A company that runs delivery robots in hospitals and offices needs a low, flat-topped chassis that drives itself indoors and carries interchangeable top modules. It owns the fleet and pays for every repair, so its technicians must be able to change the battery and whatever wears one piece at a time, with hand tools.

Floors are dry and dusty, and drinks get spilled on the deck; none may reach the electrics. An emergency stop (ISO 13850) must be in reach from both sides. Touching an obstacle at creep speed must stop the robot. Without power it must stay put on a ramp, yet one person must be able to free it and push it away.

Given units: a navigation controller, 225 x 128 x 84 mm, and a lidar with a 90 mm square base, which must see 180 degrees ahead at 215 mm above the floor, the height of the existing maps. Top modules stand over two rows of three deck openings and take 24 V and data through the front row: rows 270 mm apart, pitch 77 mm, 54 mm across outside and 48 mm in the middle.

The maker is a robot builder with machining, sheet metal, printing and assembly in house, and regular suppliers of castings, mouldings, formed plastics, extrusions, springs, coatings and circuit boards.

| Target | Value |
|---|---|
| Volume | 100 a year |
| Payload | 60 kg, centred within 60 mm of the deck's middle, up to 150 mm above it |
| Speed | 1 m/s |
| Width, length, deck height | at most 550, 600, 350 mm |
| Turning on the spot | between walls 750 mm apart |
| Unladen mass | at most 50 kg |
| Running time | 8 h |
| Accessible-building limits | 1:12 ramp, 32 mm lift gap, 6.4 mm sill |
| Stop from 1 m/s, laden, level | within 0.4 m |
| Pushes | 100 N on front covers, 150 N on a stop, 400 N on the front |
| Cost to build | 7,000 euros; tooling 10,000 euros in all |

---

**1. What a laden robot asks of its tyres**

I allow 45 kg for the robot, so 105 kg laden. A 1:12 ramp asks 105 x 9.81 x 0.083 = 85 N, and 2% rolling drag adds 21 N: about 105 N. The lift gap and the sill ask more, because small casters must climb out of them. I estimate 205 N and 275 N from a creep, both still to be tested.

The 750 mm turning limit rules out car-type steering. Two driven wheels on one line, halfway along the body, turn it about its own middle. The tail corners then sweep 677 mm.

**2. Six wheels on a floor that is not flat**

Two casters on the centre line would make a diamond with the drive wheels, but the rear one would take the battery's place and the front one that of the bumper's guide. I use four casters near the corners, fast to the frame, 328 mm apart lengthwise.

Rigid drive wheels would then fail. At the foot of a 1:12 ramp the casters lift the middle by about 164/12/2 = 6.8 mm, and the tyres would hang in the air. So each drive wheel sits on a sprung arm that lets it drop 10 mm and rise 7 mm.

The arm trails from a pivot 82 mm ahead of the axle and 52 mm above the floor. The spring's 77 N acts 122 mm from the pivot and gives 77 x 122/82 = 115 N at the tyre. The weight of wheel and arm brings that to about 155 N, whatever the payload. Each newton of forward push adds 52/82 = 0.63 N.

The price is paid in braking and reverse, where the same lever lifts the tyre. At a friction of 0.6 both tyres then hold 0.6 x 310/(1 + 0.6 x 0.63) = 135 N. Ramps, sills and gaps are therefore taken nose first.

**3. Motors inside the wheels**

Between the side frame and the tyre there are 97 mm. Even at the 550 mm width limit there would be only about 123 mm, too little for a typical 150 W planetary gearmotor lying on the axle. I buy hub servos with 170 mm tyres instead.

- Speed: 1 m/s needs 112 rpm; the motor is rated for 200.
- Push: 2 x 6.5 N m/0.085 m = 153 N rated, 306 N at peak.
- Parking: spring-applied brakes of 8 N m hold 188 N with no power.

Two knobs in the tail pull the brake levers through Bowden cables and lock out, which leaves both hands free to push a dead robot.

Each arm is milled from 6061 and clamps the shaft's flats with four M6 screws. Its bracket stands on two dowels 34 mm apart, the front one in a reamed hole and the rear one in a slot 3.05 mm wide, which holds the bracket's toe to about 0.1 degree, before the pivot's own play.

**4. A frame that needs no welding jig**

A welded frame would need machining after welding to bring the drive seats true. I use an 8 mm 6061 base plate, cut by laser, with all its holes drilled in one jig so that both drives share a datum. Four posts, two rails and three beams of 6061 bar carry the deck. If one beam took the whole 600 N in the middle of its 434 mm, the stress would be about 27 MPa at its tapped hole.

Two folded 5052 side frames guide the battery and carry the electronics tray. The caster seats and adapters are folded S235.

**5. Battery low, electronics above, spills past both**

The pack stands on the base plate and leaves through a hatch in the tail, so the top module stays on. It holds 25.6 V x 30 Ah = 768 Wh, or 8.5 h at an average of 90 W.

The tray lies at 182 mm, 5 mm above a tyre at full rise. The 84 mm controller reaches 268 mm, under the deck at 310. Fuses and contactor flank the controller. A gutter under each row of deck openings runs out past the tray's edges; the front one also holds three capped sockets for the module. The notch of each middle opening reaches an M5 bonding screw in the beam.

**6. A front that sees, and a front that touches**

The lidar stands on the centre line behind an open slot from 192 to 236 mm. Its plate is levelled on three studs.

The bumper slides on two rods 100 mm apart. If both were fixed rigidly to it, a hit 238 mm off centre would load each end of the 30 mm bearings with four times the push. At a friction of 0.2 the drag would be 3.2 times the push, and it would jam. So each rod is held by a screw tip in a round neck, and either end gives alone.

It trips at about 25 N: two springs at 10.3 N and two switches at 2 N. Of its 8 mm stroke, 6.5 mm are left after the switches open. At 0.1 m/s a 20 ms delay takes 2 mm and braking 3.4 mm. The controller therefore creeps within 0.5 m of an obstacle.

**7. Covers for 100 a year**

An injection mould for a front shell nearly 480 mm wide would use up the tooling budget alone. The front shell, which has recesses for four ultrasonic heads, is thermoformed ABS from one hollow tool. Rear shell and visors have only simple bends, so they are cut flat and bent hot over a form. Glued ribs stiffen the front shell and both visors. Side panels are folded 5052. Eye carriers, shell blocks and stop wells are printed.

Each stop button sits in an 80 mm well. It stands 10 mm proud of the panel for a palm, with 20 mm around it to twist it free.

**Making**

- Laser and press brake: side frames, tray, panels, gutters, caster seats and adapters. The side frames' flanges face away from the battery, the tray's away from the tyres.
- Milling: arms, brackets, bumper, guide block. Paired bores are reamed in one set-up.
- Turning: rods, pins, bushes, spring caps.
- Bought: hub motors, casters, lidar, controller, driver, battery, sensors, rail devices, switches, sockets.

**Cables**

- Motor leads leave through the hollow shafts and hang in a free loop that takes up the swing.
- Battery and drive leads pass grommets in side frames and tray.
- A stop makes the driver brake, then drops the contactor, so the spring brakes apply; the controller stays on.

**Assembly**

1. Dowels, caster seats, switches and posts on the base plate.
2. Drive modules, springs, side frames, rear caster adapters.
3. Bumper guide, motor driver, battery stop, lidar.
4. Tray, rail devices, controller, harness.
5. Service panel; hook in the release cables.
6. Top frame, lowered on as a unit.
7. Covers, bumper, casters from below, battery from behind, deck.
8. Set each tyre to 155 N on a scale, with its side panel off; test the stop circuit.

**Service**

Casters unscrew from below. A hub motor slides out sideways once its side panel is off, its release cable is unhooked and its clamp screws are undone from below. Its leads end at the driver under the tray, which is the slow part of that job.

**Check against the brief**

| Target | Verdict |
|---|---|
| 100 a year | met: no process needs more |
| 60 kg payload | to be tested; front casters keep an estimated 80 N on a 1:12 ramp at 0.5 m/s² |
| 1 m/s | met: 112 of 200 rpm |
| Width, length, deck height | met without the strips: 498 over the stops, 523, 315 mm of 550, 600, 350; to be checked with them |
| Turning | met without the strips: 677 mm; to be checked with them, as they may stand out by (750 - 677)/2 = 36 mm at most at the tail corners |
| Mass | not shown: I estimated 40 kg, but the pieces may add up to 45 of the 50 allowed, and strips, higher stops, scanner and drop sensors must fit into the rest; to be added up and weighed, and above 45 kg the sums for 105 kg laden, creep speed included, must be redone |
| 8 h | to be tested: 8.5 h needs a full discharge and an average of 90 W; the scanner and drop sensors come on top, and 8 h allows 768/8 = 96 W in all, so what a top module may draw of it has to be worked out |
| Ramp | met: 105 of 153 N, at a friction of 105/(310 + 66) = 0.28 |
| Gap and sill | to be tested; the sill needs a friction close to the 0.6 assumed, and 275 of 306 N at peak; if the tyres slip, larger casters are needed |
| Stop | 0.34 m of braking and 0.02 m of delay by calculation, to be tested |
| Touch at creep speed | at the bumper to be tested: 5.4 of 6.5 mm by calculation on the level; missed nose down on a 1:12 ramp, where (135 + 21 - 85)/105 = 0.68 m/s² takes 7.4 mm after the 2 mm of delay, so the controller must creep at 0.08 m/s at most there; missed at the tail, the sides and above the bumper, which have no contact switch: soft strips with switches must make the driver brake there too, and give further than the robot then runs on; their place has to be worked out, as at the tail they must stand out past the release knobs and dock pads, which are 14 mm proud, and still let the robot dock |
| Parked without power | the brakes hold 188 N against 85 N; the 135 N of grip nose down rests on the assumed friction, and at least 0.33 has to be shown on a dusty ramp |
| Freeing a dead robot | two locking knobs, then a push of about 21 N on the level; the pull on the knobs has to be measured |
| Pushes, spills | to be tested |
| Stops on both sides | in place, but missed for hand height: they sit at 244 mm, and ISO 13850 recommends at least 600 mm; a top module can add higher ones in the same loop, so every module, and a plug-in post for the bare chassis, must carry one on each side at 600 mm or more; the socket's cap is plain, as a bridge in it would let the robot drive without them; how the post stands and which way its buttons face have to be worked out, as 150 N from the side at 600 mm makes 90 N m, and 45 kg over a tyre 207 mm out resist with 91 N m at most |
| Scan height and view | met: 215 mm, and the slot runs 52 mm back past the lidar's axis on both sides |
| Controller, deck openings | met: 225 x 128 x 84 mm fits; rows 270 mm apart, pitch 77 mm, 54 and 48 mm across |
| One-piece repairs | met for battery, casters and bumper, behind four, four and two screws; to be tested for the hub motors, whose leads end under the tray: plugs outside the side frames have to be worked out, and so has a way to take out the arms' bushes and rubber sleeves |
| Cost | not costed: building and tooling must be priced against 7,000 and 10,000 euros before release; formed and bent covers, folded sheet and the unwelded frame serve it |

Weak spots I accept: a 10 mm sill needs a run-up; reverse is limited to 0.1 m/s.

Two more I cannot accept. The bumper is a contact switch and absorbs no crash, so before the robot hits a person at speed, a safety-rated scanner must trip a stop loop of its own, which resets itself once the way is clear; its field, place and cost have to be worked out. Nothing looks down, so stairs are fenced off in the map, and sensors at nose and tail must also brake the robot before an edge, yet let it cross a 32 mm lift gap and start down a 1:12 ramp. At 1 m/s they must recognise the drop further ahead of the front casters than the stop proves to take, 0.36 m by calculation.

The model that follows still lacks the strips, the higher stops, the scanner and the drop sensors. It cannot be released without all four.

design.py (build123d, millimetres) builds the pieces and their assembly, and ends with product, the parts list, where each made piece names the folder of its shop programs. Its other words: bodies: what moves as one, the first standing still; joins: how the copies of a body hold; joints: a tree, each at 0 in the pose drawn; holds_by: the pair that keeps a setting, or hand, or load; stops: copies that meet at the end of a range; couples: gears, screws, belts and cables; followers: pushed along until they touch; rolls: how it runs on the floor; springs: their two ends; cables: drawn only; order: each copy with the way it comes from, and how far; show: about six seconds of the product at work; along: threaded on before the wire is fixed; carries: the load of its use; yearly: how many are made in a year; spec: the ratings, loads, sizes and flows of such a product; drives: what moves each axis; tools: tool points with their payload. Part 1 of 4:

FILE: design.py
import math
from functools import cache

from build123d import *


# Body in plan. The nose points to -y, the robot's left is +x, and the drive axle lies at y = 0.
HALF = 240
NOSE = -250
TAIL = 250
VEE = 4.5
CORNER = 20
CREASE = 40
WALL = 3  # plastic covers
FRONT_SEAM = -198
REAR_SEAM = 215
SEAM_GAP, DECK_GAP = 1, 1
RIB_T, RIB_W, RIB_GAP = 4, 22, 0.3  # ribs inside the plastic covers
SHELL_RIB_Z = 104

# Deck
DECK_Z = 310
DECK_T = 5
DECK_CHAMFER = 1.5
OPENING_ROWS = (-104, 166)
OPENING_PITCH = 77
OPENING_D = 54
KEYHOLE_D = 48
OPENING_CHAMFER = 0.8
NOTCH_W = 12
NOTCH_REACH = 30
NOTCH_BLEND = 2
DECK_SCREW_X = 230
DECK_SCREW_Y = (-167, -131, 48, 195)

# Visor and eyes
VISOR_Z = 236
VISOR_SCREW_Y = (-205, -174)
EYE_KNEE = 160
EYE_Z = 278
EYE_SLOPE = 30
EYE_LEG = 49
EYE_W = 10
EYE_PLAY = 0.3
LED_FIRST = 7
LED_PITCH = 16.7
LED_SIZE, LED_H = 5, 1.6
STRIP_T = 0.6
CARRIER_T, CARRIER_LAP, CARRIER_RIB = 3, 7, 0.8

# Front shell, its rim and the lidar slot
SLOT_Z = 192
SLOT_END = -125
RAKE = 18
RIM_T = 2
RIM_W = 15
SHELL_Z = 68
SHELL_RISE = 11
SHELL_DRAFT = 3  # of its short side legs
SONAR_X = (-183, -79, 79, 183)
SONAR_Z = 130
SONAR_TILT = 10
SONAR_SINK = 4.5
SONAR_D = 24
SONAR_HOLE, SONAR_DEPTH = 19, 20
RECESS_W, RECESS_H = 31, 43
RECESS_UP = 7
RECESS_FLOOR = 25
RECESS_BLEND = 1
BLOCK_X, BLOCK_Z = 207, (68, 188)  # corner blocks inside the shell
BLOCK_TAIL, BLOCK_SCREW_Z = (14, 20), (94, 162)
TONGUE_L, TONGUE_Z, TONGUE_PLAY = 16, (78, 90), 0.5  # on the caster seats; the shell hangs on them
GLUE = 0.1

# Side panels
PANEL_T, PANEL_R = 2, 2
PANEL_LIP = 15
LIP_END, RAKE_FOOT = -143, 197  # the two flanges part at the corner, for their room in the flat blank
RAKE_TOP = 286
PANEL_SCREW_Z = (65, 255)
PANEL_RAIL_SCREW_Y = 20
VENT_W, VENT_L, VENT_PITCH = 4, 48, 10
PANEL_VENTS = (0, 250, 8)  # y, z and number
STOP_X, STOP_AT, STOP_H = 214, (94, 244), 35  # a stop button in each side, its mushroom 10 mm proud of the panel for a palm (ISO 13850)
WELL_D, WELL_FLOOR, WELL_TAB, WELL_SCREW, WELL_HEEL = 80, 4.5, 18, 10, 56

# Bumper
BUMPER_HALF = 238
BUMPER_Z, BUMPER_H = 30, 32
BUMPER_FRONT = -247
BUMPER_BOW = 7
BUMPER_CORNER = 18
BUMPER_BACK = -226
BUMPER_FLAT = 62
BUMPER_SCALLOP = (168, -238)
BUMPER_WING = (212, -207)
BUMPER_EDGE = 1
BUMPER_TRAVEL = 8
RUBBER_HALF = 220
RUBBER_Z, RUBBER_H = 30, 27
RUBBER_T = (12, 5)  # in the middle and at the ends
RUBBER_SCREW_X = (-213, -119, -41, 41, 119, 213)
RUBBER_SCREW_Z = 42
RUBBER_BORE = 7
RUBBER_CORNER = 2
RUBBER_FLOOR = 2.5

# Bumper guides and switches
GUIDE_X, GUIDE_Z = 50, 46
GUIDE_L, GUIDE_W, GUIDE_H = 72, 124, 25
GUIDE_BORE, GUIDE_BEARING, GUIDE_POCKET = 8, 30, 12
GUIDE_SCREW, GUIDE_SCREW_SINK, GUIDE_DOWEL_X = (20, 24), 2.5, 36
LID_T, LID_SCREW_X = 3, 35
ROD_D, ROD_COLLAR, ROD_SPIGOT = 7.9, (11.5, 4), (8.5, 10)
ROD_NECK, ROD_NOSE = (4, 4.3), 7
ROD_POCKET_W, ROD_POCKET_DEPTH = 9, 15
ROD_SCREW_BORE, ROD_SCREW_SINK = 8, 5.7
RETURN_SPRING = dict(wire=0.9, outer=11, active_coils=12, free_length=56)
SWITCH_Y, SWITCH_Z, SWITCH_AXIS = -195, 54, 9
SWITCH_L, SWITCH_EAR, SWITCH_EAR_T = 30, 10.5, 3

# Frame
BASE_Z, BASE_T = 23, 8
BASE_FRONT = -216
BAR = 20
POST_L = 30
POST_Y = (-108, 215)
POST_SCREW, POST_DOWEL = 8, 5.5
BEAM_H, NOSE_BEAM_Y, BEAM_DOWEL = 30, -190, 6
BAR_SCREW_BORE, BAR_SCREW_SINK = 11, 7
THREAD_L = {3: 7, 4: 10, 5: 12, 6: 14}  # blind threads
DOWEL_D, DOWEL_L, DOWEL_DEPTH = 3, 12, 7.5  # ISO 2338
DOWEL_TIGHT, DOWEL_SLIP = 2.98, 3.02  # a dowel is pressed half into one piece, and slips into the other
DOWEL_SLOT = (4, 3.05)  # length and width; it takes up the scatter in the distance between two dowels
RAIL_FRONT = -212
FRAME_T, FRAME_R = 3, 4
FRAME_FRONT, FRAME_FOOT_REAR, FRAME_FLANGE = -108, 100, 32
FRAME_SCREW_X, FRAME_FOOT_X = 107, 102
FRAME_FOOT_Y = (-96, -20, 67)
FRAME_WINDOW, FRAME_WINDOW_Y = (70, 80), 50

# Casters: twin wheels, all four fast to the frame; the front pair stands behind the scallops of the bumper
CASTER_X = 151
CASTER_TREAD, CASTER_SPLIT = 20, 2
CASTER_Y, CASTER_D = 164, 75
CASTER_TRAIL, CASTER_H = 20, 97
CASTER_PLATE, CASTER_SCREW = (74, 52, 3), (30, 19)
CASTER_ROOM = 64
SEAT_T, SEAT_L, SEAT_SPAN, SEAT_REACH = 3, 70, CASTER_ROOM, 85
SEAT_SCREW = (79, 16)
ADAPTER_TOP, ADAPTER_STUD, ADAPTER_HOLE = 124, (22, 114), 6

# Drive modules: 6.5 inch hub servos with brakes
# Each swing arm trails from a pivot ahead of the axle: a spring presses its tyre down, and the tyre's own push presses it harder.
TRACK = 414
TYRE_D, TYRE_W = 170, 50
DRUM_D, BRAKE_D = 136, 96
WHEEL_ROOM, CLAMP_ROOM = (54, 160), (34, 60)
SHAFT_D, SHAFT_FLATS, SHAFT_SEAT = 16, 14, 16.1
SHAFT_SHOULDER, SHAFT_END = 44, 79  # from the middle of the tyre
STATOR_D, STATOR_L, STATOR_TEETH, ROTOR_POLES = 115, 28, 27, 30
ARM_W, ARM_TOP, ARM_BOSS = 30, 18, 14
ARM_NOSE, ARM_CHIN, ARM_NECK, ARM_TAIL = -102, -6, -29, 56
PIVOT_Y, PIVOT_Z = -82, 52
SWING, STOP_PIN = (-7, 5), 34  # the wheel drops 10 mm and rises 7; a second pin, so far above the pivot, ends the swing in a rubber sleeve
SLEEVE_D, SLEEVE_BORE, SLEEVE_L = 27, 19, 29
SUSPENSION_SPRING, SPRING_L = dict(wire=2, outer=24, active_coils=10, free_length=105), 55
SPRING_Y, SPRING_SEAT, SPRING_HOLE = 40, (24.5, 3), 18
SPRING_CAP, SPRING_SPIGOT, SPRING_ROD_L = (26, 3), (19.5, 6), 150
CLAMP_GAP = 1
CAP_L, CAP_CORNER = 42, 3
CLAMP_SCREW = (8, 14)
PIN_D, PIN_L, PIN_PLAY, PIN_HEAD = 12, 62, 0.08, (16, 2.5)  # pressing closes the bushes by half of that play
BUSH_D, BUSH_L, BUSH_PRESS, BUSH_FLANGE = 16, 12, 0.05, (22, 2)
BRACKET_W, BRACKET_L, BRACKET_FLOOR, BRACKET_SCREW = 58, 46, 6, (23, 17)
BRACKET_EAR, BRACKET_SHOULDER, BRACKET_SHIFT = 11, (20, 35), 6  # the foot lies so far behind the pivot, clear of the front caster
END_FLOAT = 0.3

# Hand release: a knob in the tail pulls each brake's lever through a Bowden cable, and a quarter turn locks it out
LEVER_R, LEVER_Z, LEVER_T, LEVER_RING = 62, -36, 3, (36, 44)  # about the motor's axis, from the middle of the tyre
LEVER_ANGLE, LEVER_SWING, LUG_ANGLE = -22, 16, 10  # above the rearward level
RELEASE_AT, RELEASE_STROKE, BOWDEN_D = (190, 160), 17, 5
KNOB_D, KNOB_Z, KNOB_STEM = 32, (21, 31), 8

# Battery: it slides in from the rear between the side frames, onto a drawer connector
BATTERY, BATTERY_PLAY = (160, 190, 142), 2
HANDLE = (110, 35, 16)
HATCH_T, HATCH_HALF, HATCH_Z, HATCH_PLAY = 3, 112, (33, 178), 2
HATCH_SCREW_X, HATCH_SCREW_Z, FRAME_TIE_Z = 103, (76, 134), (52, 158)
HATCH_VENTS = (62, 15)  # z and number
FOAM, FOAM_SQUEEZE = (100, 20, 10), 3
BUFFER_HALF, BUFFER_TOP, BUFFER_FOOT, BUFFER_SCREW = 45, 150, 29, (30, 21)
CONNECTOR, CONNECTOR_Z, CONNECTOR_SCREW = (48, 18, 12), 125, 34
CONNECTOR_BACK, CONNECTOR_FLANGE, CONTACT = 20, 3.5, (6, 10)
BATTERY_POLES = {"plus": -14, "data": 0, "minus": 14}

# Electrics
TRAY_Z, TRAY_T, TRAY_LIP = 182, 2, 15
TRAY_HALF, TRAY_REAR = 209, 186
TRAY_SCREW_Y = (50, 84)
CONTROLLER, CONTROLLER_Y = (225, 128, 84), -27
CONTROLLER_SCREW_Y = 50
PORT_PITCH, PORT_Z, PORT, PORT_PROUD = 30, (211, 238), (12, 9, 10), 3
PORT_PLUG, LIDAR_PLUG = (14, 12, 35), (15, 47)  # a booted RJ45 plug is the largest; straight M12, IEC 61076-2-101
PORTS = {"light": (-1, 0, 0), "top USB": (-1, 1, 0), "lidar": (-1, 5, 0), "top Ethernet": (-1, 1, 1), "spare": (-1, 4, 1),
         "right antenna": (1, 0, 0), "right sonar": (1, 1, 0), "CAN": (1, 2, 0), "battery": (1, 3, 0), "left sonar": (1, 4, 0), "left antenna": (1, 5, 0),
         "supply": (1, 0, 1), "data": (1, 1, 1), "relay": (1, 2, 1), "charging": (1, 3, 1), "speaker": (1, 4, 1), "sonar": (1, 5, 1)}  # front (-1) or rear face, column, row
DIN_W, DIN_H = 35, 7.5  # EN 60715 top-hat rail
DIN_L, DIN_SCREW, DEVICE_GAP = 134, 50, 0.1
# Two mounting rails flank the controller between the deck beams, so nothing but the deck lies over any terminal or fuse; the fuses are also reached behind the right panel.
# The converters behind the controller have all their terminals in front, ahead of the gutter.
DIN_RAILS = {(-157, 17, 90): ("logic fuse", "top fuse", "main fuse", "charge fuse", "charge relay", "relay"),
             (157, 36, -90): ("minus", "plus", "contactor"), (0, 138, 0): ("logic supply", "lamp supply")}  # x, y and turn: its devices in their order
DEVICES = {"logic supply": (70, 90, 56, 42), "lamp supply": (35, 90, 56, 42), "relay": (22.5, 99, 114, 84), "contactor": (45, 86, 68, 54), "main fuse": (27, 86, 60, 46),
           **dict.fromkeys(("minus", "plus"), (27, 86, 50, 36)), "end clamp": (6, 45, 28, 28),
           **dict.fromkeys(("logic fuse", "top fuse", "charge fuse", "charge relay"), (17.5, 86, 60, 46))}  # width, length, height and the terminals' height above the rail
DEVICE_NOSE, TERMINAL_Y = 45, 33  # DIN 43880
DRIVER, DRIVER_Y, DRIVER_SCREW = (140, 96, 31), -78, (65, 30)
DRIVER_PLUGS = {"plus": (9, -90), "minus": (9, -108), "CAN": (-9, -90), "logic": (-9, -108), "stop": (-27, -99)}
CHANNEL_PLUGS = {"motor": (45, -64), "encoder": (28, -72), "brake": (28, -54), "bumper": (48, -114)}  # on both sides of the driver
BOARD_T, BOARD_LIFT, BOARD_INSET, BOARD_HOLE = 1.6, 8, 4.5, 3.2
SONAR_BOARD, SONAR_BOARD_AT = (70, 90), (158, -67)  # it lies crosswise
LIGHT_BOARD, LIGHT_BOARD_AT = (56, 50), (-160, -76)
SONAR_SOCKETS = {"J1": (-14, 38), "J2": (10, 38), **{f"J{3 + k}": (17 * (k - 1.5), -31) for k in range(4)}}
LIGHT_SOCKETS = {"J1": (-9, 18), "J2": (9, 18), "J3": (-9, -18), "J4": (9, -18)}
CLIP_BASE, CLIP_BORE, CLIP_H = (16, 10, 2), 10, 11
SWITCH_CLIP_Y = -138
GROMMET_HOLE, GROMMET_BORE = 32, 26
GROMMET_Y, GROMMET_Z, TRAY_GROMMET = -62, (100, 145), (135, 122)

# Lidar
LIDAR_Y = -185
LIDAR_Z, LIDAR_BASE, LIDAR_BASE_H = 140, 90, 44
WINDOW_Z, WINDOW_D, WINDOW_H = 190, (40, 52), 40
LAMP_AT = (-39, -27)
LIDAR_SCREW = 32
LIDAR_PORT_X, LIDAR_PORT_L, LIDAR_PLUG_GRIP = 15, 10, 8
PLATE_T, PLATE_HALF, PLATE_Y = 5, 68, (-225, -136)
LEVEL_STUDS = ((-58, -189), (-58, -147), (58, -172))
BRIDGE_Z, BRIDGE_SPAN, BRIDGE_FOOT, BRIDGE_Y = 120, 91, 115, (-199, -137)
BRIDGE_SCREW_X = 107
PLUG_AT, PLUG_LEAN, PLUG_L = (74, -165, 201), 14, 23

# Rear covers, service panel and the sockets for a top module
REAR_SCREW_Z = (65, 215)
REAR_VISOR_SCREW_Z = (246, 266)
REAR_SONAR_X, REAR_SONAR_HOLE = 160, 24
SERVICE_HALF, SERVICE_TOP, SERVICE_ROOF, ROOF_HALF = 234, 234, 34, 213
SERVICE_SCREW_Z = (120, 190)
PANEL_HOLE, BARREL_D, BARREL_L = 22.3, 22, 30  # IEC 60947-5-1, 22 mm
PANEL_PARTS, CONTROLS_Z, FINGER_HOLE = {"start": 75, "main": -75, "data": -120, "charge": 120}, 205, 36
CONTROL_PLATE, CONTROL_LIFT, BARREL_ROOM = (278, 38), 14, 24  # the plate lies right behind the rear shell, so that caps and knob stand clear outside it
CONTROL_SCREW, CONTROL_PROP_X = (98, 11), 53
SPEAKER_X, SPEAKER_SCREW = 170, 26
DOCK, DOCK_PAD, DOCK_POLE, DOCK_SCREW = (90, 28, 15), (32, 20, 2), 21, 38
DOCK_BOSS, DOCK_STUD = 11, 5
ANTENNA_X, ANTENNA_Y, ANTENNA_HOLE = 203, 210, 6.5
GUTTER_Z, GUTTER_HALF, GUTTER_REACH, GUTTER_LIP, GUTTER_SCREW_X = 278, 211, 31, 14, 120

# Metric threads: pitch and clearance hole; heads of ISO 10642; shanks of clinch nuts and standoffs
PITCH = {3: 0.5, 4: 0.7, 5: 0.8, 6: 1, 8: 1.25}
CLEAR = {3: 3.4, 4: 4.5, 5: 5.5, 6: 6.6, 8: 9}
SUNK_HEAD = {4: 9, 6: 13.4}
CAP_HEAD = {3: 5.5, 4: 7, 5: 8.5, 6: 10}
CLINCH_HOLE, CLINCH_HEAD, STANDOFF_D = {4: 5.4, 5: 6.4}, {4: 7.9, 5: 8.7}, {3: 4.2, 4: 7.1}
E_CLIP = {9: (18.5, 1.1)}  # DIN 6799: outside and thickness, by groove
CLIP_PLAY = 0.05
LEAD_IN = 0.5
EDGE_BREAK = 0.3  # on cut metal edges that a hand meets

X, Y, Z = Vector(1, 0, 0), Vector(0, 1, 0), Vector(0, 0, 1)
LOW = (Align.CENTER, Align.CENTER, Align.MIN)
HIGH = (Align.CENTER, Align.CENTER, Align.MAX)
SIDES = (1, -1)
IN, OUT = -1, 1  # a rail device's row of terminals: toward the controller, or away from it

# Sizes that follow from those above
BASE_TOP = BASE_Z + BASE_T
INSIDE = HALF - WALL
COVER_TOP = DECK_Z - DECK_GAP
SHELL_TOP = SLOT_Z - RIM_T - GLUE
POST_X = INSIDE - BAR / 2
RAIL_Z = DECK_Z - BAR / 2
RAIL_REAR = POST_Y[1] + POST_L / 2
POST_H = DECK_Z - BAR - BASE_TOP
BEAM_Y = (OPENING_ROWS[0] + NOTCH_REACH, OPENING_ROWS[1] - NOTCH_REACH, NOSE_BEAM_Y)
BEAM_HALF = INSIDE - BAR
PANEL_SCREW_Y = (POST_Y[0], REAR_SEAM - POST_L / 4)
REAR_SCREW_Y = REAR_SEAM + POST_L / 4
AXLE_Z = TYRE_D / 2
ARM_X = TRACK / 2 - SHAFT_SHOULDER - ARM_W / 2
FORK_W = ARM_W + 2 * BUSH_FLANGE[1] + END_FLOAT
PIVOT = Vector(PIVOT_Y, PIVOT_Z - AXLE_Z)  # in the swing arm's side view
SLEEVE = PIVOT + Vector(0, STOP_PIN).rotate(Axis.Z, -sum(SWING) / 2)
SPRING_Z = AXLE_Z + ARM_TOP - SPRING_SEAT[1]
GUIDE_Y = BUMPER_BACK + BUMPER_TRAVEL
ROD_Y = BUMPER_BACK - ROD_POCKET_DEPTH
ROD_L = GUIDE_Y + GUIDE_BEARING - ROD_Y
ROD_SCREW_Y = ROD_Y + ROD_NOSE
RETURN_Y = (GUIDE_Y + GUIDE_BEARING + ROD_COLLAR[1], GUIDE_Y + GUIDE_L)
SEAT_TOP = CASTER_H + SEAT_T
SWITCH_X = CASTER_X + SEAT_SPAN + SEAT_T
FRAME_X = BATTERY[0] / 2 + BATTERY_PLAY
TRAY_Y = (FRAME_FRONT, TRAY_REAR)
TRAY_TOP = TRAY_Z + TRAY_T
BOARD_Z = TRAY_TOP + BOARD_LIFT
SERVICE_Y = RAIL_REAR + FRAME_T
CONTROL_Y = SERVICE_Y + CONTROL_LIFT
BATTERY_Y = SERVICE_Y - FOAM[2] + FOAM_SQUEEZE - HANDLE[1] - BATTERY[1]
CONTACT_X, CONTACT_Y = (BATTERY_POLES["plus"], BATTERY_POLES["minus"]), BATTERY_Y - FRAME_T - CONNECTOR_BACK
GUTTER_Y = NOTCH_REACH + BAR / 2  # from a row of openings to the far face of its beam


def tan(degrees):
    return math.tan(math.radians(degrees))


def sin(degrees):
    return math.sin(math.radians(degrees))


def cos(degrees):
    return math.cos(math.radians(degrees))


def four(dx, dy, x=0, y=0):
    """The corners of a rectangular pattern about x, y."""
    return [(x + s * dx, y + t * dy) for s in SIDES for t in SIDES]


def pair(dx, ys):
    """Points on both sides of the centre line, the left ones first."""
    return [(s * dx, y) for s in SIDES for y in ys]


def facing(point, way, x_dir=None):
    """A place at point whose z runs along way."""
    return Plane(point, x_dir=x_dir or (Y if abs(Vector(way).X) > 0.5 else X), z_dir=way).location


def upward(places, z):
    return [facing((x, y, z), -Z) for x, y in places]


def from_behind(places, y):
    """Places at x, z whose z runs to the rear."""
    return [facing((x, y, z), Y) for x, z in places]


def port_place(face, column, row):
    """The mouth of a socket of the controller, in the controller's coordinates."""
    return facing(((column - 2.5) * PORT_PITCH, face * (CONTROLLER[1] / 2 + PORT_PROUD), PORT_Z[row] - TRAY_TOP), Y * face, X * -face)


def facet(x, z):
    """The outer face of the V-shaped front at x and z: its normal points out, its y up."""
    turn = math.copysign(VEE, x)
    return Plane((x, NOSE + abs(x) * tan(VEE), z), x_dir=(cos(turn), sin(turn), 0), z_dir=(sin(turn), -cos(turn), 0))


def sonar_seat(x):
    """The floor of a recess, tipped up so that the head hears no echo from the ground."""
    return facet(x, SONAR_Z).offset(-SONAR_SINK).location * Rot(-SONAR_TILT, 0, 0)


def eye_place(side):
    """The knee of an eye on the visor's inner face, turned so that the outer leg lies level."""
    return facet(side * EYE_KNEE, EYE_Z).offset(-WALL).location * Rot(0, 0, side * EYE_SLOPE / 2)


def rake_y(z):
    return SLOT_END - (z - SLOT_Z) * tan(RAKE)


def bumper_front(x):
    """The y of the bumper's bowed face at x."""
    radius = (BUMPER_HALF**2 + BUMPER_BOW**2) / (2 * BUMPER_BOW)
    return BUMPER_FRONT + radius - math.sqrt(radius**2 - x**2)


def rail_place(x, y, turn):
    return Pos(x, y, TRAY_TOP) * Rot(0, 0, turn)


def on_rail(name):
    """The middle of a device on its mounting rail."""
    rail, names = next((rail, names) for rail, names in DIN_RAILS.items() if name in names)
    widths, k = [DEVICES[each][0] + DEVICE_GAP for each in names], names.index(name)
    return rail_place(*rail) * Pos(sum(widths[:k]) + widths[k] / 2 - sum(widths) / 2, 0, DIN_H)


def row_ends(rail):
    """The middles of the two end clamps that keep a rail's devices from sliding along it"""
    span = sum(DEVICES[each][0] + DEVICE_GAP for each in (*DIN_RAILS[rail], "end clamp"))
    return [rail_place(*rail) * Pos(s * span / 2, 0, DIN_H) for s in SIDES]


def board_holes(size, x=0, y=0):
    return four(size[0] / 2 - BOARD_INSET, size[1] / 2 - BOARD_INSET, x, y)


# Hole patterns that two pieces share
FRONT_CASTERS, REAR_CASTERS = pair(CASTER_X, [-CASTER_Y]), pair(ARM_X, [CASTER_Y])
CASTERS = FRONT_CASTERS + REAR_CASTERS
SEAT_SCREWS = [p for x, y in FRONT_CASTERS for p in four(*SEAT_SCREW, x, y)]
CASTER_SCREWS = [p for x, y in CASTERS for p in four(*CASTER_SCREW, x, y)]
ADAPTER_SCREWS = pair(ARM_X + SEAT_SCREW[0], [CASTER_Y + t * SEAT_SCREW[1] for t in SIDES])
ADAPTER_STUDS = [(CASTER_Y + t * ADAPTER_STUD[0], ADAPTER_STUD[1]) for t in SIDES]
SPRINGS = pair(ARM_X, [SPRING_Y])
POST_SCREWS = pair(POST_X, [y + t * POST_SCREW for y in POST_Y for t in SIDES])
POST_DOWELS = pair(POST_DOWEL, [0])
BEAM_DOWELS = [(t * BEAM_DOWEL, -BEAM_DOWEL) for t in SIDES]  # y and z from the beam's screw
BRACKET_SCREWS = [p for s in SIDES for p in four(*BRACKET_SCREW, s * ARM_X, PIVOT_Y + BRACKET_SHIFT)]
BRACKET_DOWELS = [(0, BRACKET_SHIFT + t * BRACKET_SCREW[1]) for t in SIDES]
FRAME_SCREWS = pair(FRAME_FOOT_X, FRAME_FOOT_Y)
GUIDE_SCREWS, GUIDE_DOWELS = four(*GUIDE_SCREW, y=GUIDE_L / 2), pair(GUIDE_DOWEL_X, [GUIDE_L / 2])
SWITCH_SCREWS = [(SWITCH_Y + SWITCH_L / 2, SWITCH_Z + t * SWITCH_EAR) for t in SIDES]
HATCH_SCREWS, FRAME_TIES = pair(HATCH_SCREW_X, HATCH_SCREW_Z), pair(HATCH_SCREW_X, FRAME_TIE_Z)
BUFFER_SCREWS = pair(BUFFER_SCREW[0], [BATTERY_Y - BUFFER_SCREW[1]])
DRIVER_SCREWS = four(*DRIVER_SCREW, y=DRIVER_Y)
BRIDGE_SCREWS = four(BRIDGE_SCREW_X, SEAT_SCREW[1], y=-CASTER_Y)
TRAY_SCREWS = pair(FRAME_SCREW_X, TRAY_SCREW_Y)
CONTROLLER_SCREWS = four(FRAME_SCREW_X, CONTROLLER_SCREW_Y, y=CONTROLLER_Y)
DIN_SCREWS = [(x + s * DIN_SCREW * cos(turn), y + s * DIN_SCREW * sin(turn)) for x, y, turn in DIN_RAILS for s in SIDES]
BOARD_SCREWS = board_holes(SONAR_BOARD[::-1], *SONAR_BOARD_AT) + board_holes(LIGHT_BOARD, *LIGHT_BOARD_AT)
TRAY_GROMMETS = pair(TRAY_GROMMET[0], TRAY_GROMMET[1:])
DECK_SCREWS = pair(DECK_SCREW_X, DECK_SCREW_Y)
PANEL_SCREWS = [(y, z) for y in PANEL_SCREW_Y for z in PANEL_SCREW_Z] + [(PANEL_RAIL_SCREW_Y, RAIL_Z)]
SHELL_SCREWS = [(FRONT_SEAM + BLOCK_TAIL[1] / 2, z) for z in BLOCK_SCREW_Z]
WELL_SCREW_Y = [STOP_AT[0] + t * WELL_SCREW for t in SIDES]
SERVICE_SCREWS = pair(POST_X, SERVICE_SCREW_Z) + FRAME_TIES
CONTROL_SCREWS = four(*CONTROL_SCREW, y=CONTROLS_Z) + pair(CONTROL_PROP_X, [CONTROLS_Z])
CONTROLS, RELEASES = [(x, CONTROLS_Z) for x in PANEL_PARTS.values()], pair(RELEASE_AT[0], RELEASE_AT[1:])
SPEAKER_SCREWS = [(SPEAKER_X + t * SPEAKER_SCREW, CONTROLS_Z) for t in SIDES]
FRONT_POST_HOLES = [(0, z - BASE_TOP) for z in PANEL_SCREW_Z]
REAR_POST_HOLES = [(y - POST_Y[1], z - BASE_TOP) for y, heights in ((PANEL_SCREW_Y[1], PANEL_SCREW_Z), (REAR_SCREW_Y, REAR_SCREW_Z + REAR_VISOR_SCREW_Z)) for z in heights]
REAR_POST_BACK = [z - BASE_TOP for z in SERVICE_SCREW_Z]
BASE_TAPS = {4: [(x, GUIDE_Y + y) for x, y in GUIDE_SCREWS] + DRIVER_SCREWS, 5: SEAT_SCREWS + ADAPTER_SCREWS + FRAME_SCREWS + BUFFER_SCREWS, 6: SPRINGS}
BASE_DOWELS = [(x + dx, y + dy) for places, dowels in ((pair(POST_X, POST_Y), POST_DOWELS), (pair(ARM_X, [PIVOT_Y]), BRACKET_DOWELS), ([(0, GUIDE_Y)], GUIDE_DOWELS))
               for x, y in places for dx, dy in dowels]
SEAT_NUTS = four(CASTER_X - BRIDGE_SCREW_X, SEAT_SCREW[1])


# ---------------------------------------------------------------- features


def turned(*profile):
    """A round part from its half section (r, z)."""
    with BuildPart() as part:
        with BuildSketch(Plane.XZ):
            Polygon(*profile, align=None)
        revolve(axis=Axis.Z)
    return part.part


@cache
def tapped(d, depth=None):
    """A blind tapped hole down from z = 0; its core hole goes three pitches further, and ends in the drill's point."""
    core, depth = (d - PITCH[d]) / 2, depth or THREAD_L[d]
    floor = depth + 3 * PITCH[d]
    return turned((0, 0), (0, -floor - core / tan(59)), (core, -floor), (core, -depth), (d / 2, -depth), (d / 2, 0))


@cache
def reamed(d):
    """A blind hole for a dowel, down from z = 0."""
    return turned((0, 0), (0, -DOWEL_DEPTH - d / 2 / tan(59)), (d / 2, -DOWEL_DEPTH), (d / 2, 0))


def folded(t, r, *path):
    """The section of a sheet t thick that is bent at the inner radius r along the middle line path."""
    with BuildSketch() as section:
        with BuildLine():
            FilletPolyline(*path, radius=r + t / 2)
        trace(line_width=t)
    return section.sketch


def hat(t, r, span, reach, height):
    """A bridge with feet turned out: span to the inside of a leg, reach to a foot's tip, height over all."""
    right = [(span + t / 2, height - t / 2), (span + t / 2, t / 2), (reach, t / 2)]
    return folded(t, r, *[(-x, z) for x, z in right[::-1]], *right)


def flange(a, b, out, up, t, r, height):
    """A square flange whose outer corner runs from a to b: the sheet arrives along out and is bent toward up."""
    a, b = Vector(a), Vector(b)
    section = Plane(a, x_dir=out, z_dir=out.cross(up)) * folded(t, r, (-r - t - 1, t / 2), (-t / 2, t / 2), (-t / 2, height))
    with BuildPart() as lip:
        extrude(section, (b - a).length, dir=(b - a).normalized())
    return lip.part


def pan(half, front, rear, t, height):
    """An open tray with four flanges bent up, and open corners."""
    flat = 2 * t
    notch = flat + t
    with BuildPart() as tray:
        with Locations((0, (front + rear) / 2, 0)):
            Box(2 * (half - flat), rear - front - 2 * notch, t, align=LOW)
            Box(2 * (half - notch), rear - front - 2 * flat, t, align=LOW)
        for s, y in zip(SIDES, (rear, front)):
            add(flange((s * half, front + notch, 0), (s * half, rear - notch, 0), X * s, Z, t, t, height))
            add(flange((notch - half, y, 0), (half - notch, y, 0), Y * s, Z, t, t, height))
    return tray.part


def plan(inset=0, draft=0):
    """The body's outline, inset all round."""
    half, nose, rear = HALF - inset, NOSE + inset / cos(VEE), TAIL - inset
    shoulder = nose + half * tan(VEE)
    lean = (FRONT_SEAM - shoulder) * tan(draft)
    side = [(half - lean, shoulder - lean * tan(VEE)), (half + (rear - FRONT_SEAM) * tan(draft), rear)]
    with BuildSketch() as outline:
        Polygon((0, nose), *side, *[(-x, y) for x, y in side[::-1]], align=None)
        fillet([v for v in outline.vertices() if abs(v.X) > 1], CORNER - inset)
        fillet(outline.vertices().sort_by(Axis.Y)[0], CREASE - inset)
    return outline.sketch


def band(width, front, rear, draft=0):
    """A wall along the body's outline, between two values of y."""
    with BuildSketch() as wall:
        add(plan(0, draft))
        add(plan(width, draft), mode=Mode.SUBTRACT)
        with Locations((0, (front + rear) / 2)):
            Rectangle(4 * HALF, rear - front, mode=Mode.INTERSECT)
    return wall.sketch


def chevron(width, leg):
    """An eye's bent band about its knee, both legs falling by half the slope."""
    a, w = EYE_SLOPE / 2, width / 2
    tip, across = Vector(leg * cos(a), -leg * sin(a)), Vector(w * sin(a), w * cos(a))
    right = [tip - across, tip + across]
    with BuildSketch() as shape:
        Polygon((0, -w / cos(a)), *[(p.X, p.Y) for p in right], (0, w / cos(a)), *[(-p.X, p.Y) for p in right[::-1]], align=None)
    return shape.sketch


def near(vertices, x, y):
    """The vertices at x, y and at its mirror image."""
    return [v for v in vertices if math.hypot(abs(v.X) - x, v.Y - y) < 0.01]


# ---------------------------------------------------------------- deck and covers


def deck_openings():
    with BuildSketch() as openings:
        for y, inward in zip(OPENING_ROWS, SIDES):
            with Locations((0, y)):
                Circle(KEYHOLE_D / 2)
            with Locations((0, y + inward * NOTCH_REACH / 2)):
                SlotCenterToCenter(NOTCH_REACH, NOTCH_W, rotation=90)
            fillet(near(openings.vertices(), NOTCH_W / 2, y + inward * math.sqrt(KEYHOLE_D**2 - NOTCH_W**2) / 2), NOTCH_BLEND)
        with Locations(pair(OPENING_PITCH, OPENING_ROWS)):
            Circle(OPENING_D / 2)
    return openings.sketch


def make_deck():
    with BuildPart() as deck:
        extrude(plan(), DECK_T)
        chamfer(deck.edges().group_by(Axis.Z)[-1], DECK_CHAMFER)
        extrude(deck_openings(), DECK_T, mode=Mode.SUBTRACT)
        chamfer([e for w in deck.faces().sort_by(Axis.Z)[-1].inner_wires() for e in w.edges()], OPENING_CHAMFER)
        with Locations([(x, y, DECK_T) for x, y in DECK_SCREWS]):
            CounterSinkHole(CLEAR[4] / 2, SUNK_HEAD[4] / 2, counter_sink_angle=90)
    return deck.part


def make_visor():
    with BuildPart() as visor:
        extrude(Plane.XY.offset(VISOR_Z) * band(WALL, 2 * NOSE, SLOT_END), COVER_TOP - VISOR_Z)
        split(bisect_by=Plane((0, SLOT_END - SEAM_GAP, SLOT_Z), z_dir=(0, -cos(RAKE), -sin(RAKE))))
        for side in SIDES:
            extrude(eye_place(side) * chevron(EYE_W + 2 * EYE_PLAY, EYE_LEG + EYE_PLAY), WALL + 1, both=True, mode=Mode.SUBTRACT)
        with Locations([facing((0, y, RAIL_Z), X) for y in VISOR_SCREW_Y]):
            Hole(CLEAR[4] / 2)
    return visor.part


def make_eye_carrier():
    """Glued behind the visor; its rib holds the LED strip in the window."""
    with BuildPart() as carrier:
        extrude(chevron(EYE_W + 2 * CARRIER_LAP, EYE_LEG + CARRIER_LAP), -CARRIER_T)
        fillet(carrier.edges().filter_by(Axis.Z), 3)
        extrude(chevron(EYE_W, EYE_LEG), CARRIER_RIB)
        Hole(2.5)  # for the strip's lead
    return carrier.part


def recess(x, grow=0):
    """The oval dimple round an ultrasonic head; grown by the wall, it is the bulge inside."""
    with BuildPart() as dimple:
        with BuildSketch(facet(x, SONAR_Z + RECESS_UP - 0.3 * grow).offset(0.2 - grow)):
            Ellipse(RECESS_W / 2 + 0.6 * grow, RECESS_H / 2 + 0.3 * grow)
        with BuildSketch(Plane(sonar_seat(x)).offset(-grow)):
            Ellipse(RECESS_FLOOR / 2 + 0.6 * grow, RECESS_FLOOR / 2 + 0.4 * grow)
        loft(ruled=True)
        if grow:
            fillet(dimple.faces().filter_by(GeomType.PLANE).sort_by(SortBy.AREA)[0].edges(), grow)
    return dimple.part


def sink_recesses(builder):
    """Sinks the four dimples into the front face, and blends their rims."""
    for x in SONAR_X:
        add(recess(x), mode=Mode.SUBTRACT)
        fillet([e for e in builder.edges(Select.LAST) if abs(facet(x, 0).to_local_coords(e.center()).Z) < 0.01], RECESS_BLEND)


def make_front_shell():
    with BuildPart() as shell:
        extrude(Plane.XY.offset(SHELL_Z) * band(WALL, 2 * NOSE, FRONT_SEAM - SEAM_GAP, SHELL_DRAFT), SHELL_TOP - SHELL_Z)
        for x in SONAR_X:
            add(recess(x, WALL))
        sink_recesses(shell)
        with Locations([sonar_seat(x) for x in SONAR_X]):
            Cylinder(SONAR_HOLE / 2, 4 * WALL, mode=Mode.SUBTRACT)
        with BuildSketch(Plane.XZ):
            Polygon((CORNER - HALF, SHELL_Z), (HALF - CORNER, SHELL_Z), (0, SHELL_Z + SHELL_RISE), align=None)
        extrude(amount=-NOSE, mode=Mode.SUBTRACT)
    return shell.part


def make_rim():
    """Cemented on the shell's top edge, which it stiffens."""
    with BuildPart() as rim:
        extrude(band(RIM_W, 2 * NOSE, FRONT_SEAM - SEAM_GAP, SHELL_DRAFT), RIM_T)
    return rim.part


def make_shell_rib():
    """Two are cemented edgewise behind the shell and between its corner blocks, against the push of a hand"""
    with BuildPart() as rib:
        with BuildSketch():
            add(plan(WALL + GLUE))
            with Locations((0, RIB_W)):
                add(plan(WALL + GLUE), mode=Mode.SUBTRACT)
            with Locations((0, FRONT_SEAM)):
                Rectangle(2 * (BLOCK_X - GLUE), TAIL, align=(Align.CENTER, Align.MAX), mode=Mode.INTERSECT)
        extrude(amount=RIB_T)
    return rib.part


def make_visor_rib():
    """Two are cemented edgewise behind the visor; when it is pushed, the upper one leans on the nose beam"""
    with BuildPart() as rib:
        with BuildSketch():
            for half, rear in ((HALF, RAIL_FRONT - SEAM_GAP), (BEAM_HALF - SEAM_GAP, NOSE_BEAM_Y - BAR / 2 - RIB_GAP)):
                with Locations((0, rear)):
                    Rectangle(2 * half, TAIL, align=(Align.CENTER, Align.MAX))
            add(plan(WALL + GLUE), mode=Mode.INTERSECT)
        extrude(amount=RIB_T)
    return rib.part


def make_rear_rib():
    """Stiffens the rear visor, and ends just behind the posts"""
    with BuildPart() as rib:
        with BuildSketch():
            add(plan(WALL + GLUE))
            with Locations((0, RAIL_REAR + SEAM_GAP / 2)):
                Rectangle(2 * HALF, TAIL, align=(Align.CENTER, Align.MIN), mode=Mode.INTERSECT)
        extrude(amount=RIB_T)
    return rib.part


def make_shell_block():
    """Cemented into a corner of the shell; it slides onto a caster seat's tongue, and its tail takes the side panel's screws. Turned over, it fits the other corner."""
    middle, height = sum(BLOCK_Z) / 2, BLOCK_Z[1] - BLOCK_Z[0]
    back, slot = FRONT_SEAM - SEAM_GAP - TONGUE_PLAY, TONGUE_Z[1] - TONGUE_Z[0] + TONGUE_PLAY
    with BuildPart() as block:
        with BuildSketch():
            add(plan(WALL + GLUE, SHELL_DRAFT))
            with Locations((BLOCK_X, FRONT_SEAM + BLOCK_TAIL[1])):
                Rectangle(INSIDE - BLOCK_X, HALF, align=(Align.MIN, Align.MAX), mode=Mode.INTERSECT)
            with Locations((INSIDE - BLOCK_TAIL[0], back)):
                Rectangle(HALF, HALF, align=(Align.MAX, Align.MIN), mode=Mode.SUBTRACT)
        extrude(amount=height / 2, both=True)
        with Locations([(SWITCH_X - SEAT_T / 2, back, t * (middle - TONGUE_Z[1] + slot / 2)) for t in SIDES]):
            Box(SEAT_T + 2 * TONGUE_PLAY, 2 * TONGUE_L, slot, mode=Mode.SUBTRACT)
        with Locations([facing((INSIDE, y, z - middle), X) for y, z in SHELL_SCREWS]):
            Cylinder(2.5, 8, align=HIGH, mode=Mode.SUBTRACT)  # for M4 heat-set inserts
    return block.part


def make_left_panel():
    outer, rear, flat = INSIDE + PANEL_T, REAR_SEAM - SEAM_GAP, PANEL_T + PANEL_R
    ahead, along = Vector(0, -cos(RAKE), -sin(RAKE)), Vector(0, -sin(RAKE), cos(RAKE))
    foot, head = (Vector(outer, rake_y(z), z) for z in (RAKE_FOOT, RAKE_TOP))
    with BuildPart() as panel:
        with BuildSketch(Plane.YZ.offset(INSIDE)):
            rake = [head + along * PANEL_T, head + along * PANEL_T - ahead * (flat + 1), head - ahead * (flat + 1), head - ahead * flat,
                    foot - ahead * flat, foot - ahead * (flat + 1)]
            relief = [(LIP_END + PANEL_T, SLOT_Z), (LIP_END + PANEL_T, SLOT_Z - flat - 1), (LIP_END, SLOT_Z - flat - 1)]
            sill = [(SLOT_END + (flat + 1) / cos(RAKE), SLOT_Z), *relief, (LIP_END, SLOT_Z - flat), (FRONT_SEAM, SLOT_Z - flat)]
            Polygon((FRONT_SEAM, BASE_Z), (rear, BASE_Z), (rear, COVER_TOP), (rake_y(COVER_TOP), COVER_TOP), *[(p.Y, p.Z) for p in rake], *sill, align=None)
            with Locations(PANEL_SCREWS + SHELL_SCREWS):
                Circle(CLEAR[4] / 2, mode=Mode.SUBTRACT)
            with Locations(STOP_AT):
                Circle(WELL_D / 2, mode=Mode.SUBTRACT)
            with Locations(PANEL_VENTS[:2]), GridLocations(VENT_PITCH, 0, PANEL_VENTS[2], 1):
                SlotOverall(VENT_L, VENT_W, rotation=90, mode=Mode.SUBTRACT)
        extrude(amount=PANEL_T)
        add(flange(foot, head, ahead, -X, PANEL_T, PANEL_R, PANEL_LIP))
        add(flange((outer, FRONT_SEAM, SLOT_Z), (outer, LIP_END, SLOT_Z), Z, -X, PANEL_T, PANEL_R, PANEL_LIP))
    return panel.part


def make_right_panel():
    with BuildPart() as panel:
        add(mirror(make_left_panel(), Plane.YZ, mode=Mode.PRIVATE))
    return panel.part


def make_stop_well():
    """Hangs from a rail behind the side panel, and leaves 20 mm round the mushroom to twist it free; under a blow its heel leans on the tray's lip"""
    screws = RAIL_Z - STOP_AT[1]
    with BuildPart() as well:
        with Locations((0, 0, -WELL_FLOOR)):
            Cylinder(WELL_D / 2 + WALL, INSIDE - LEAD_IN - STOP_X + WELL_FLOOR, align=LOW)
        with BuildSketch(Plane.XY.offset(-WELL_FLOOR)):
            with Locations((0, -WELL_HEEL)):
                RectangleRounded(2 * WELL_TAB, WELL_HEEL + screws + 8, 4, align=(Align.CENTER, Align.MIN))
        extrude(amount=BEAM_HALF - STOP_X + WELL_FLOOR)
        chamfer(well.edges().filter_by(Axis.X).group_by(Axis.Z)[0].sort_by(Axis.Y)[0], 2 * LEAD_IN)
        Cylinder(WELL_D / 2, WELL_D, align=LOW, mode=Mode.SUBTRACT)
        Hole(PANEL_HOLE / 2)
        with Locations(pair(WELL_SCREW, [screws])):
            Hole(CLEAR[4] / 2)
    return well.part


def make_rear_shell():
    with BuildPart() as shell:
        extrude(Plane.XY.offset(BASE_Z) * band(WALL, REAR_SEAM, 2 * TAIL), VISOR_Z - SEAM_GAP - BASE_Z)
        with BuildSketch(Plane.XZ):
            RectangleRounded(2 * (HATCH_HALF + HATCH_PLAY), 2 * (HATCH_Z[1] + HATCH_PLAY), 10)
            with Locations((0, CONTROLS_Z)):
                RectangleRounded(DOCK[0] + 2 * HATCH_PLAY, DOCK[1] + 2 * HATCH_PLAY, 5)
            with Locations([*CONTROLS, *RELEASES, (SPEAKER_X, CONTROLS_Z)]):
                Circle(FINGER_HOLE / 2)
            with Locations(pair(REAR_SONAR_X, [SONAR_Z])):
                Circle(SONAR_HOLE / 2)
        extrude(amount=-TAIL, mode=Mode.SUBTRACT)
        with Locations([facing((0, REAR_SCREW_Y, z), X) for z in REAR_SCREW_Z]):
            Hole(CLEAR[4] / 2)
    return shell.part


def make_rear_visor():
    with BuildPart() as visor:
        extrude(Plane.XY.offset(VISOR_Z) * band(WALL, REAR_SEAM, 2 * TAIL), COVER_TOP - VISOR_Z)
        with Locations([facing((0, REAR_SCREW_Y, z), X) for z in REAR_VISOR_SCREW_Z]):
            Hole(CLEAR[4] / 2)
    return visor.part


def make_service_panel():
    """A bulkhead that ties the rear posts to the side frames, and carries the control plate, the brakes' release knobs, speaker and antennas behind the tail."""
    flat, low = FRAME_T + FRAME_R, BASE_TOP + SEAM_GAP
    with BuildPart() as panel:
        with BuildSketch(Plane.XZ.offset(-SERVICE_Y)):
            with Locations((0, low)):
                Rectangle(2 * SERVICE_HALF, SERVICE_TOP - flat - FRAME_T - low, align=(Align.CENTER, Align.MIN))
                Rectangle(2 * ROOF_HALF, SERVICE_TOP - flat - low, align=(Align.CENTER, Align.MIN))
            RectangleRounded(2 * (FRAME_X + FRAME_T), 2 * (BASE_TOP + BATTERY[2] + BATTERY_PLAY), 3, mode=Mode.SUBTRACT)
            holes = ((CONTROLS, BARREL_ROOM), (RELEASES, PANEL_HOLE), (pair(REAR_SONAR_X, [SONAR_Z]), REAR_SONAR_HOLE), (pair(DOCK_POLE, [CONTROLS_Z]), DOCK_BOSS + 2),
                     (SERVICE_SCREWS + HATCH_SCREWS + CONTROL_SCREWS, CLEAR[4]), (SPEAKER_SCREWS, CLEAR[3]))
            for places, d in holes:
                with Locations(places):
                    Circle(d / 2, mode=Mode.SUBTRACT)
            with Locations((SPEAKER_X, CONTROLS_Z)):
                for radius, count in ((0, 1), (7, 6), (14, 12)):
                    with PolarLocations(radius, count):
                        Circle(2, mode=Mode.SUBTRACT)
        extrude(amount=FRAME_T)
        add(flange((-ROOF_HALF, SERVICE_Y, SERVICE_TOP), (ROOF_HALF, SERVICE_Y, SERVICE_TOP), Z, -Y, FRAME_T, FRAME_R, SERVICE_ROOF))
        with Locations(pair(ANTENNA_X, [ANTENNA_Y])):
            Hole(ANTENNA_HOLE / 2)
    return panel.part


def make_control_plate():
    """Stands out from the service panel on six standoffs, with the start button, main switch, sockets and charging contacts"""
    holes = ((CONTROLS, PANEL_HOLE), (pair(DOCK_POLE, [CONTROLS_Z]), DOCK_BOSS + 1), (pair(DOCK_SCREW, [CONTROLS_Z]), CLEAR[4]), (CONTROL_SCREWS, STANDOFF_D[4]))
    with BuildPart() as plate:
        with BuildSketch(Plane.XZ.offset(-CONTROL_Y)):
            with Locations((0, CONTROLS_Z)):
                RectangleRounded(*CONTROL_PLATE, 5)
            for places, d in holes:
                with Locations(places):
                    Circle(d / 2, mode=Mode.SUBTRACT)
        extrude(amount=FRAME_T)
    return plate.part

# ---------------------------------------------------------------- bumper


def bumper_plan():
    """Bowed in front; scalloped behind, where the casters swing."""
    right = [(BUMPER_HALF, bumper_front(BUMPER_HALF)), (BUMPER_HALF, BUMPER_WING[1]), BUMPER_WING, BUMPER_SCALLOP, (BUMPER_FLAT, BUMPER_BACK)]
    left = [(-x, y) for x, y in right[::-1]]
    with BuildSketch() as outline:
        with BuildLine():
            ThreePointArc(left[-1], (0, BUMPER_FRONT), right[0])
            Polyline(*right, *left)
        make_face()
        for corner, radius in zip(right, (BUMPER_CORNER, 2, 5, 10, 30)):
            fillet(near(outline.vertices(), *corner), radius)
    return outline.sketch


def rod_pocket(side):
    """The mouth of a rod's pocket: close above and below, wide to the sides."""
    with BuildSketch(Plane(facing((side * GUIDE_X, BUMPER_BACK, GUIDE_Z - BUMPER_Z), Y))) as mouth:
        SlotOverall(ROD_POCKET_W, GUIDE_BORE)
    return mouth.sketch


def make_bumper():
    """The tip of an upright screw stands in each rod's neck, so that either end gives on its own; the wings then land on the caster seats."""
    with BuildPart() as bumper:
        extrude(bumper_plan(), BUMPER_H, dir=Z)
        chamfer(bumper.edges().group_by(Axis.Z)[-1], BUMPER_EDGE)
        with Locations([facing((x, bumper_front(x), RUBBER_SCREW_Z - BUMPER_Z), -Y) for x in RUBBER_SCREW_X]):
            add(tapped(3), mode=Mode.SUBTRACT)
            Cylinder(1.5, 1, mode=Mode.SUBTRACT)
        for side in SIDES:
            extrude(rod_pocket(side), ROD_POCKET_DEPTH, dir=-Y, mode=Mode.SUBTRACT)
        with Locations(upward(pair(GUIDE_X, [ROD_SCREW_Y]), 0)):
            Cylinder(ROD_SCREW_BORE / 2, ROD_SCREW_SINK, align=HIGH, mode=Mode.SUBTRACT)
            Cylinder(2, GUIDE_Z - BUMPER_Z, align=HIGH, mode=Mode.SUBTRACT)
    return bumper.part


def strip_plan():
    end = bumper_front(RUBBER_HALF)
    with BuildSketch() as outline:
        with BuildLine():
            back = ThreePointArc((-RUBBER_HALF, end), (0, BUMPER_FRONT), (RUBBER_HALF, end))
            face = ThreePointArc((-RUBBER_HALF, end - RUBBER_T[1]), (0, BUMPER_FRONT - RUBBER_T[0]), (RUBBER_HALF, end - RUBBER_T[1]))
            Line(back @ 0, face @ 0)
            Line(back @ 1, face @ 1)
        make_face()
    return outline.sketch


def strip_seat(x):
    """Where a screw's head bears in the rubber strip."""
    return facing((x, bumper_front(x) - RUBBER_FLOOR, RUBBER_SCREW_Z), -Y)


def make_bumper_strip():
    with BuildPart() as strip:
        extrude(Plane.XY.offset(RUBBER_Z) * strip_plan(), RUBBER_H, dir=Z)
        fillet(strip.edges().filter_by(Axis.Y), RUBBER_CORNER)
        with Locations([strip_seat(x) for x in RUBBER_SCREW_X]):
            Cylinder(RUBBER_BORE / 2, RUBBER_T[0], align=LOW, mode=Mode.SUBTRACT)
            Hole(CLEAR[3] / 2)
    return strip.part


def make_guide_block():
    """Both rods run in one dowelled block; rods and springs go in from behind."""
    height = GUIDE_Z - BASE_TOP
    with BuildPart() as block:
        Box(GUIDE_W, GUIDE_L, GUIDE_H, align=(Align.CENTER, Align.MIN, Align.MIN))
        with Locations(from_behind(pair(GUIDE_X, [height]), GUIDE_L)):
            CounterBoreHole(GUIDE_BORE / 2, GUIDE_POCKET / 2, GUIDE_L - GUIDE_BEARING)
            CounterSinkHole(GUIDE_POCKET / 2, GUIDE_POCKET / 2 + LEAD_IN, 1, counter_sink_angle=90)
        with Locations(from_behind(pair(LID_SCREW_X, [height]), GUIDE_L)):
            add(tapped(4), mode=Mode.SUBTRACT)
        with Locations([(x, y, GUIDE_H) for x, y in GUIDE_SCREWS]):
            CounterBoreHole(CLEAR[4] / 2, ROD_SCREW_BORE / 2, GUIDE_SCREW_SINK)
        with Locations(upward(GUIDE_DOWELS, 0)):
            add(reamed(DOWEL_SLIP), mode=Mode.SUBTRACT)
    return block.part


def make_guide_lid():
    """Closes both spring pockets."""
    with BuildPart() as lid:
        with BuildSketch():
            RectangleRounded(GUIDE_W, 2 * (GUIDE_H - GUIDE_Z + BASE_TOP), 3)
            with Locations(pair(LID_SCREW_X, [0])):
                Circle(CLEAR[4] / 2, mode=Mode.SUBTRACT)
        extrude(amount=LID_T)
    return lid.part


def make_guide_rod():
    """Round throughout, so that it needs no clocking; its collar is the bumper's front stop."""
    with BuildPart() as rod:
        Cylinder(ROD_D / 2, ROD_L, align=HIGH)
        with Locations((0, 0, -ROD_L)):
            Cylinder(ROD_COLLAR[0] / 2, ROD_COLLAR[1], align=HIGH)
            Cylinder(ROD_SPIGOT[0] / 2, ROD_COLLAR[1] + ROD_SPIGOT[1], align=HIGH)
        chamfer([rod.edges().sort_by(Axis.Z)[k] for k in (0, -1)], LEAD_IN)
        with BuildSketch(Plane.XZ):
            with Locations((ROD_NECK[0] / 2, -ROD_NOSE)):
                Rectangle(ROD_D, ROD_NECK[1], align=(Align.MIN, Align.CENTER))
        revolve(axis=Axis.Z, mode=Mode.SUBTRACT)
    return rod.part


def coil(spring, length):
    return ring(spring["outer"], spring["outer"] - 2 * spring["wire"], length)


def make_return_spring():
    return coil(RETURN_SPRING, RETURN_Y[1] - RETURN_Y[0])


# ---------------------------------------------------------------- frame


def base_plan():
    finger = -CASTER_Y - SEAT_L / 2
    with BuildSketch() as outline:
        add(plan(WALL + SEAM_GAP))
        with Locations((0, finger)):
            Rectangle(2 * HALF, HALF, align=(Align.CENTER, Align.MAX), mode=Mode.SUBTRACT)
            Rectangle(2 * CASTER_X, finger - BASE_FRONT, align=(Align.CENTER, Align.MAX))
        with Locations(CASTERS):
            Circle(CASTER_ROOM, mode=Mode.SUBTRACT)
        with Locations(FRONT_CASTERS):
            Rectangle(2 * CASTER_ROOM, HALF, align=(Align.CENTER, Align.MAX), mode=Mode.SUBTRACT)
        fillet([v for v in outline.vertices() if v.Y < finger + 1], 3)
        with Locations(pair((TRACK + WHEEL_ROOM[0]) / 2, [0])):
            RectangleRounded(2 * WHEEL_ROOM[0], WHEEL_ROOM[1], 6, mode=Mode.SUBTRACT)  # open to the side, where a hub motor slides out
        with Locations(pair(ARM_X + CLAMP_ROOM[0] / 2, [0])):
            RectangleRounded(2 * CLAMP_ROOM[0], CLAMP_ROOM[1], 6, mode=Mode.SUBTRACT)  # a driver reaches the clamp screws from below
    return outline.sketch


def make_base_plate():
    with BuildPart() as plate:
        extrude(base_plan(), BASE_T)
        for d, places in (*BASE_TAPS.items(), (DOWEL_TIGHT, BASE_DOWELS)):
            with Locations(places):
                Hole(d / 2)
        with Locations([facing((x, y, 0), -Z) for x, y in POST_SCREWS + BRACKET_SCREWS]):
            CounterSinkHole(CLEAR[6] / 2, SUNK_HEAD[6] / 2, counter_sink_angle=90)
    return plate.part


def post(holes, back=()):
    with BuildPart() as bar:
        Box(BAR, POST_L, POST_H, align=LOW)
        with Locations([facing((0, t * POST_SCREW, z), way) for t in SIDES for z, way in ((0, -Z), (POST_H, Z))]):
            add(tapped(6), mode=Mode.SUBTRACT)
        with Locations(upward(POST_DOWELS, 0)):
            add(reamed(DOWEL_SLIP), mode=Mode.SUBTRACT)
        with Locations([facing((0, y, z), X) for y, z in holes]):
            Hole(2)
        for z in back:
            with Locations(facing((0, POST_L / 2, z), Y)):
                add(tapped(4), mode=Mode.SUBTRACT)
    return bar.part


def make_front_post():
    return post(FRONT_POST_HOLES)


def make_rear_post():
    return post(REAR_POST_HOLES, REAR_POST_BACK)


def make_left_rail():
    with BuildPart() as rail:
        with Locations((0, RAIL_FRONT, 0)):
            Box(BAR, RAIL_REAR - RAIL_FRONT, BAR, align=(Align.CENTER, Align.MIN, Align.CENTER))
        with Locations([(0, y, BAR / 2) for x, y in POST_SCREWS if x > 0] + [facing((BAR / 2, y, 0), X) for y in BEAM_Y]):
            CounterBoreHole(CLEAR[6] / 2, BAR_SCREW_BORE / 2, BAR_SCREW_SINK)
        with Locations([(DECK_SCREW_X - POST_X, y, BAR / 2) for y in DECK_SCREW_Y] + [facing((BAR / 2, y, 0), X) for y in (*VISOR_SCREW_Y, PANEL_RAIL_SCREW_Y)]):
            add(tapped(4), mode=Mode.SUBTRACT)
        with Locations([facing((-BAR / 2, y, 0), -X) for y in WELL_SCREW_Y]):
            add(tapped(4), mode=Mode.SUBTRACT)
        with Locations([facing((-BAR / 2, y + dy, dz), -X) for y in BEAM_Y for dy, dz in BEAM_DOWELS]):
            add(reamed(DOWEL_SLIP), mode=Mode.SUBTRACT)
    return rail.part


def make_right_rail():
    with BuildPart() as rail:
        add(mirror(make_left_rail(), Plane.YZ, mode=Mode.PRIVATE))
    return rail.part


def make_deck_beam():
    """Carries the deck between the rails, dowelled flush with them; the screw in its middle, under the deck's notch, takes a top module's bonding lead."""
    with BuildPart() as beam:
        with Locations((0, 0, BAR / 2)):
            Box(2 * BEAM_HALF, BAR, BEAM_H, align=HIGH)
            add(tapped(5), mode=Mode.SUBTRACT)
        with Locations([facing((s * BEAM_HALF, 0, 0), X * s) for s in SIDES]):
            add(tapped(6), mode=Mode.SUBTRACT)
        with Locations([facing((s * BEAM_HALF, y, z), X * s) for s in SIDES for y, z in BEAM_DOWELS]):
            add(reamed(DOWEL_TIGHT), mode=Mode.SUBTRACT)
        with Locations([facing((s * GUTTER_SCREW_X, -BAR / 2, 0), -Y) for s in SIDES]):
            add(tapped(4), mode=Mode.SUBTRACT)
    return beam.part
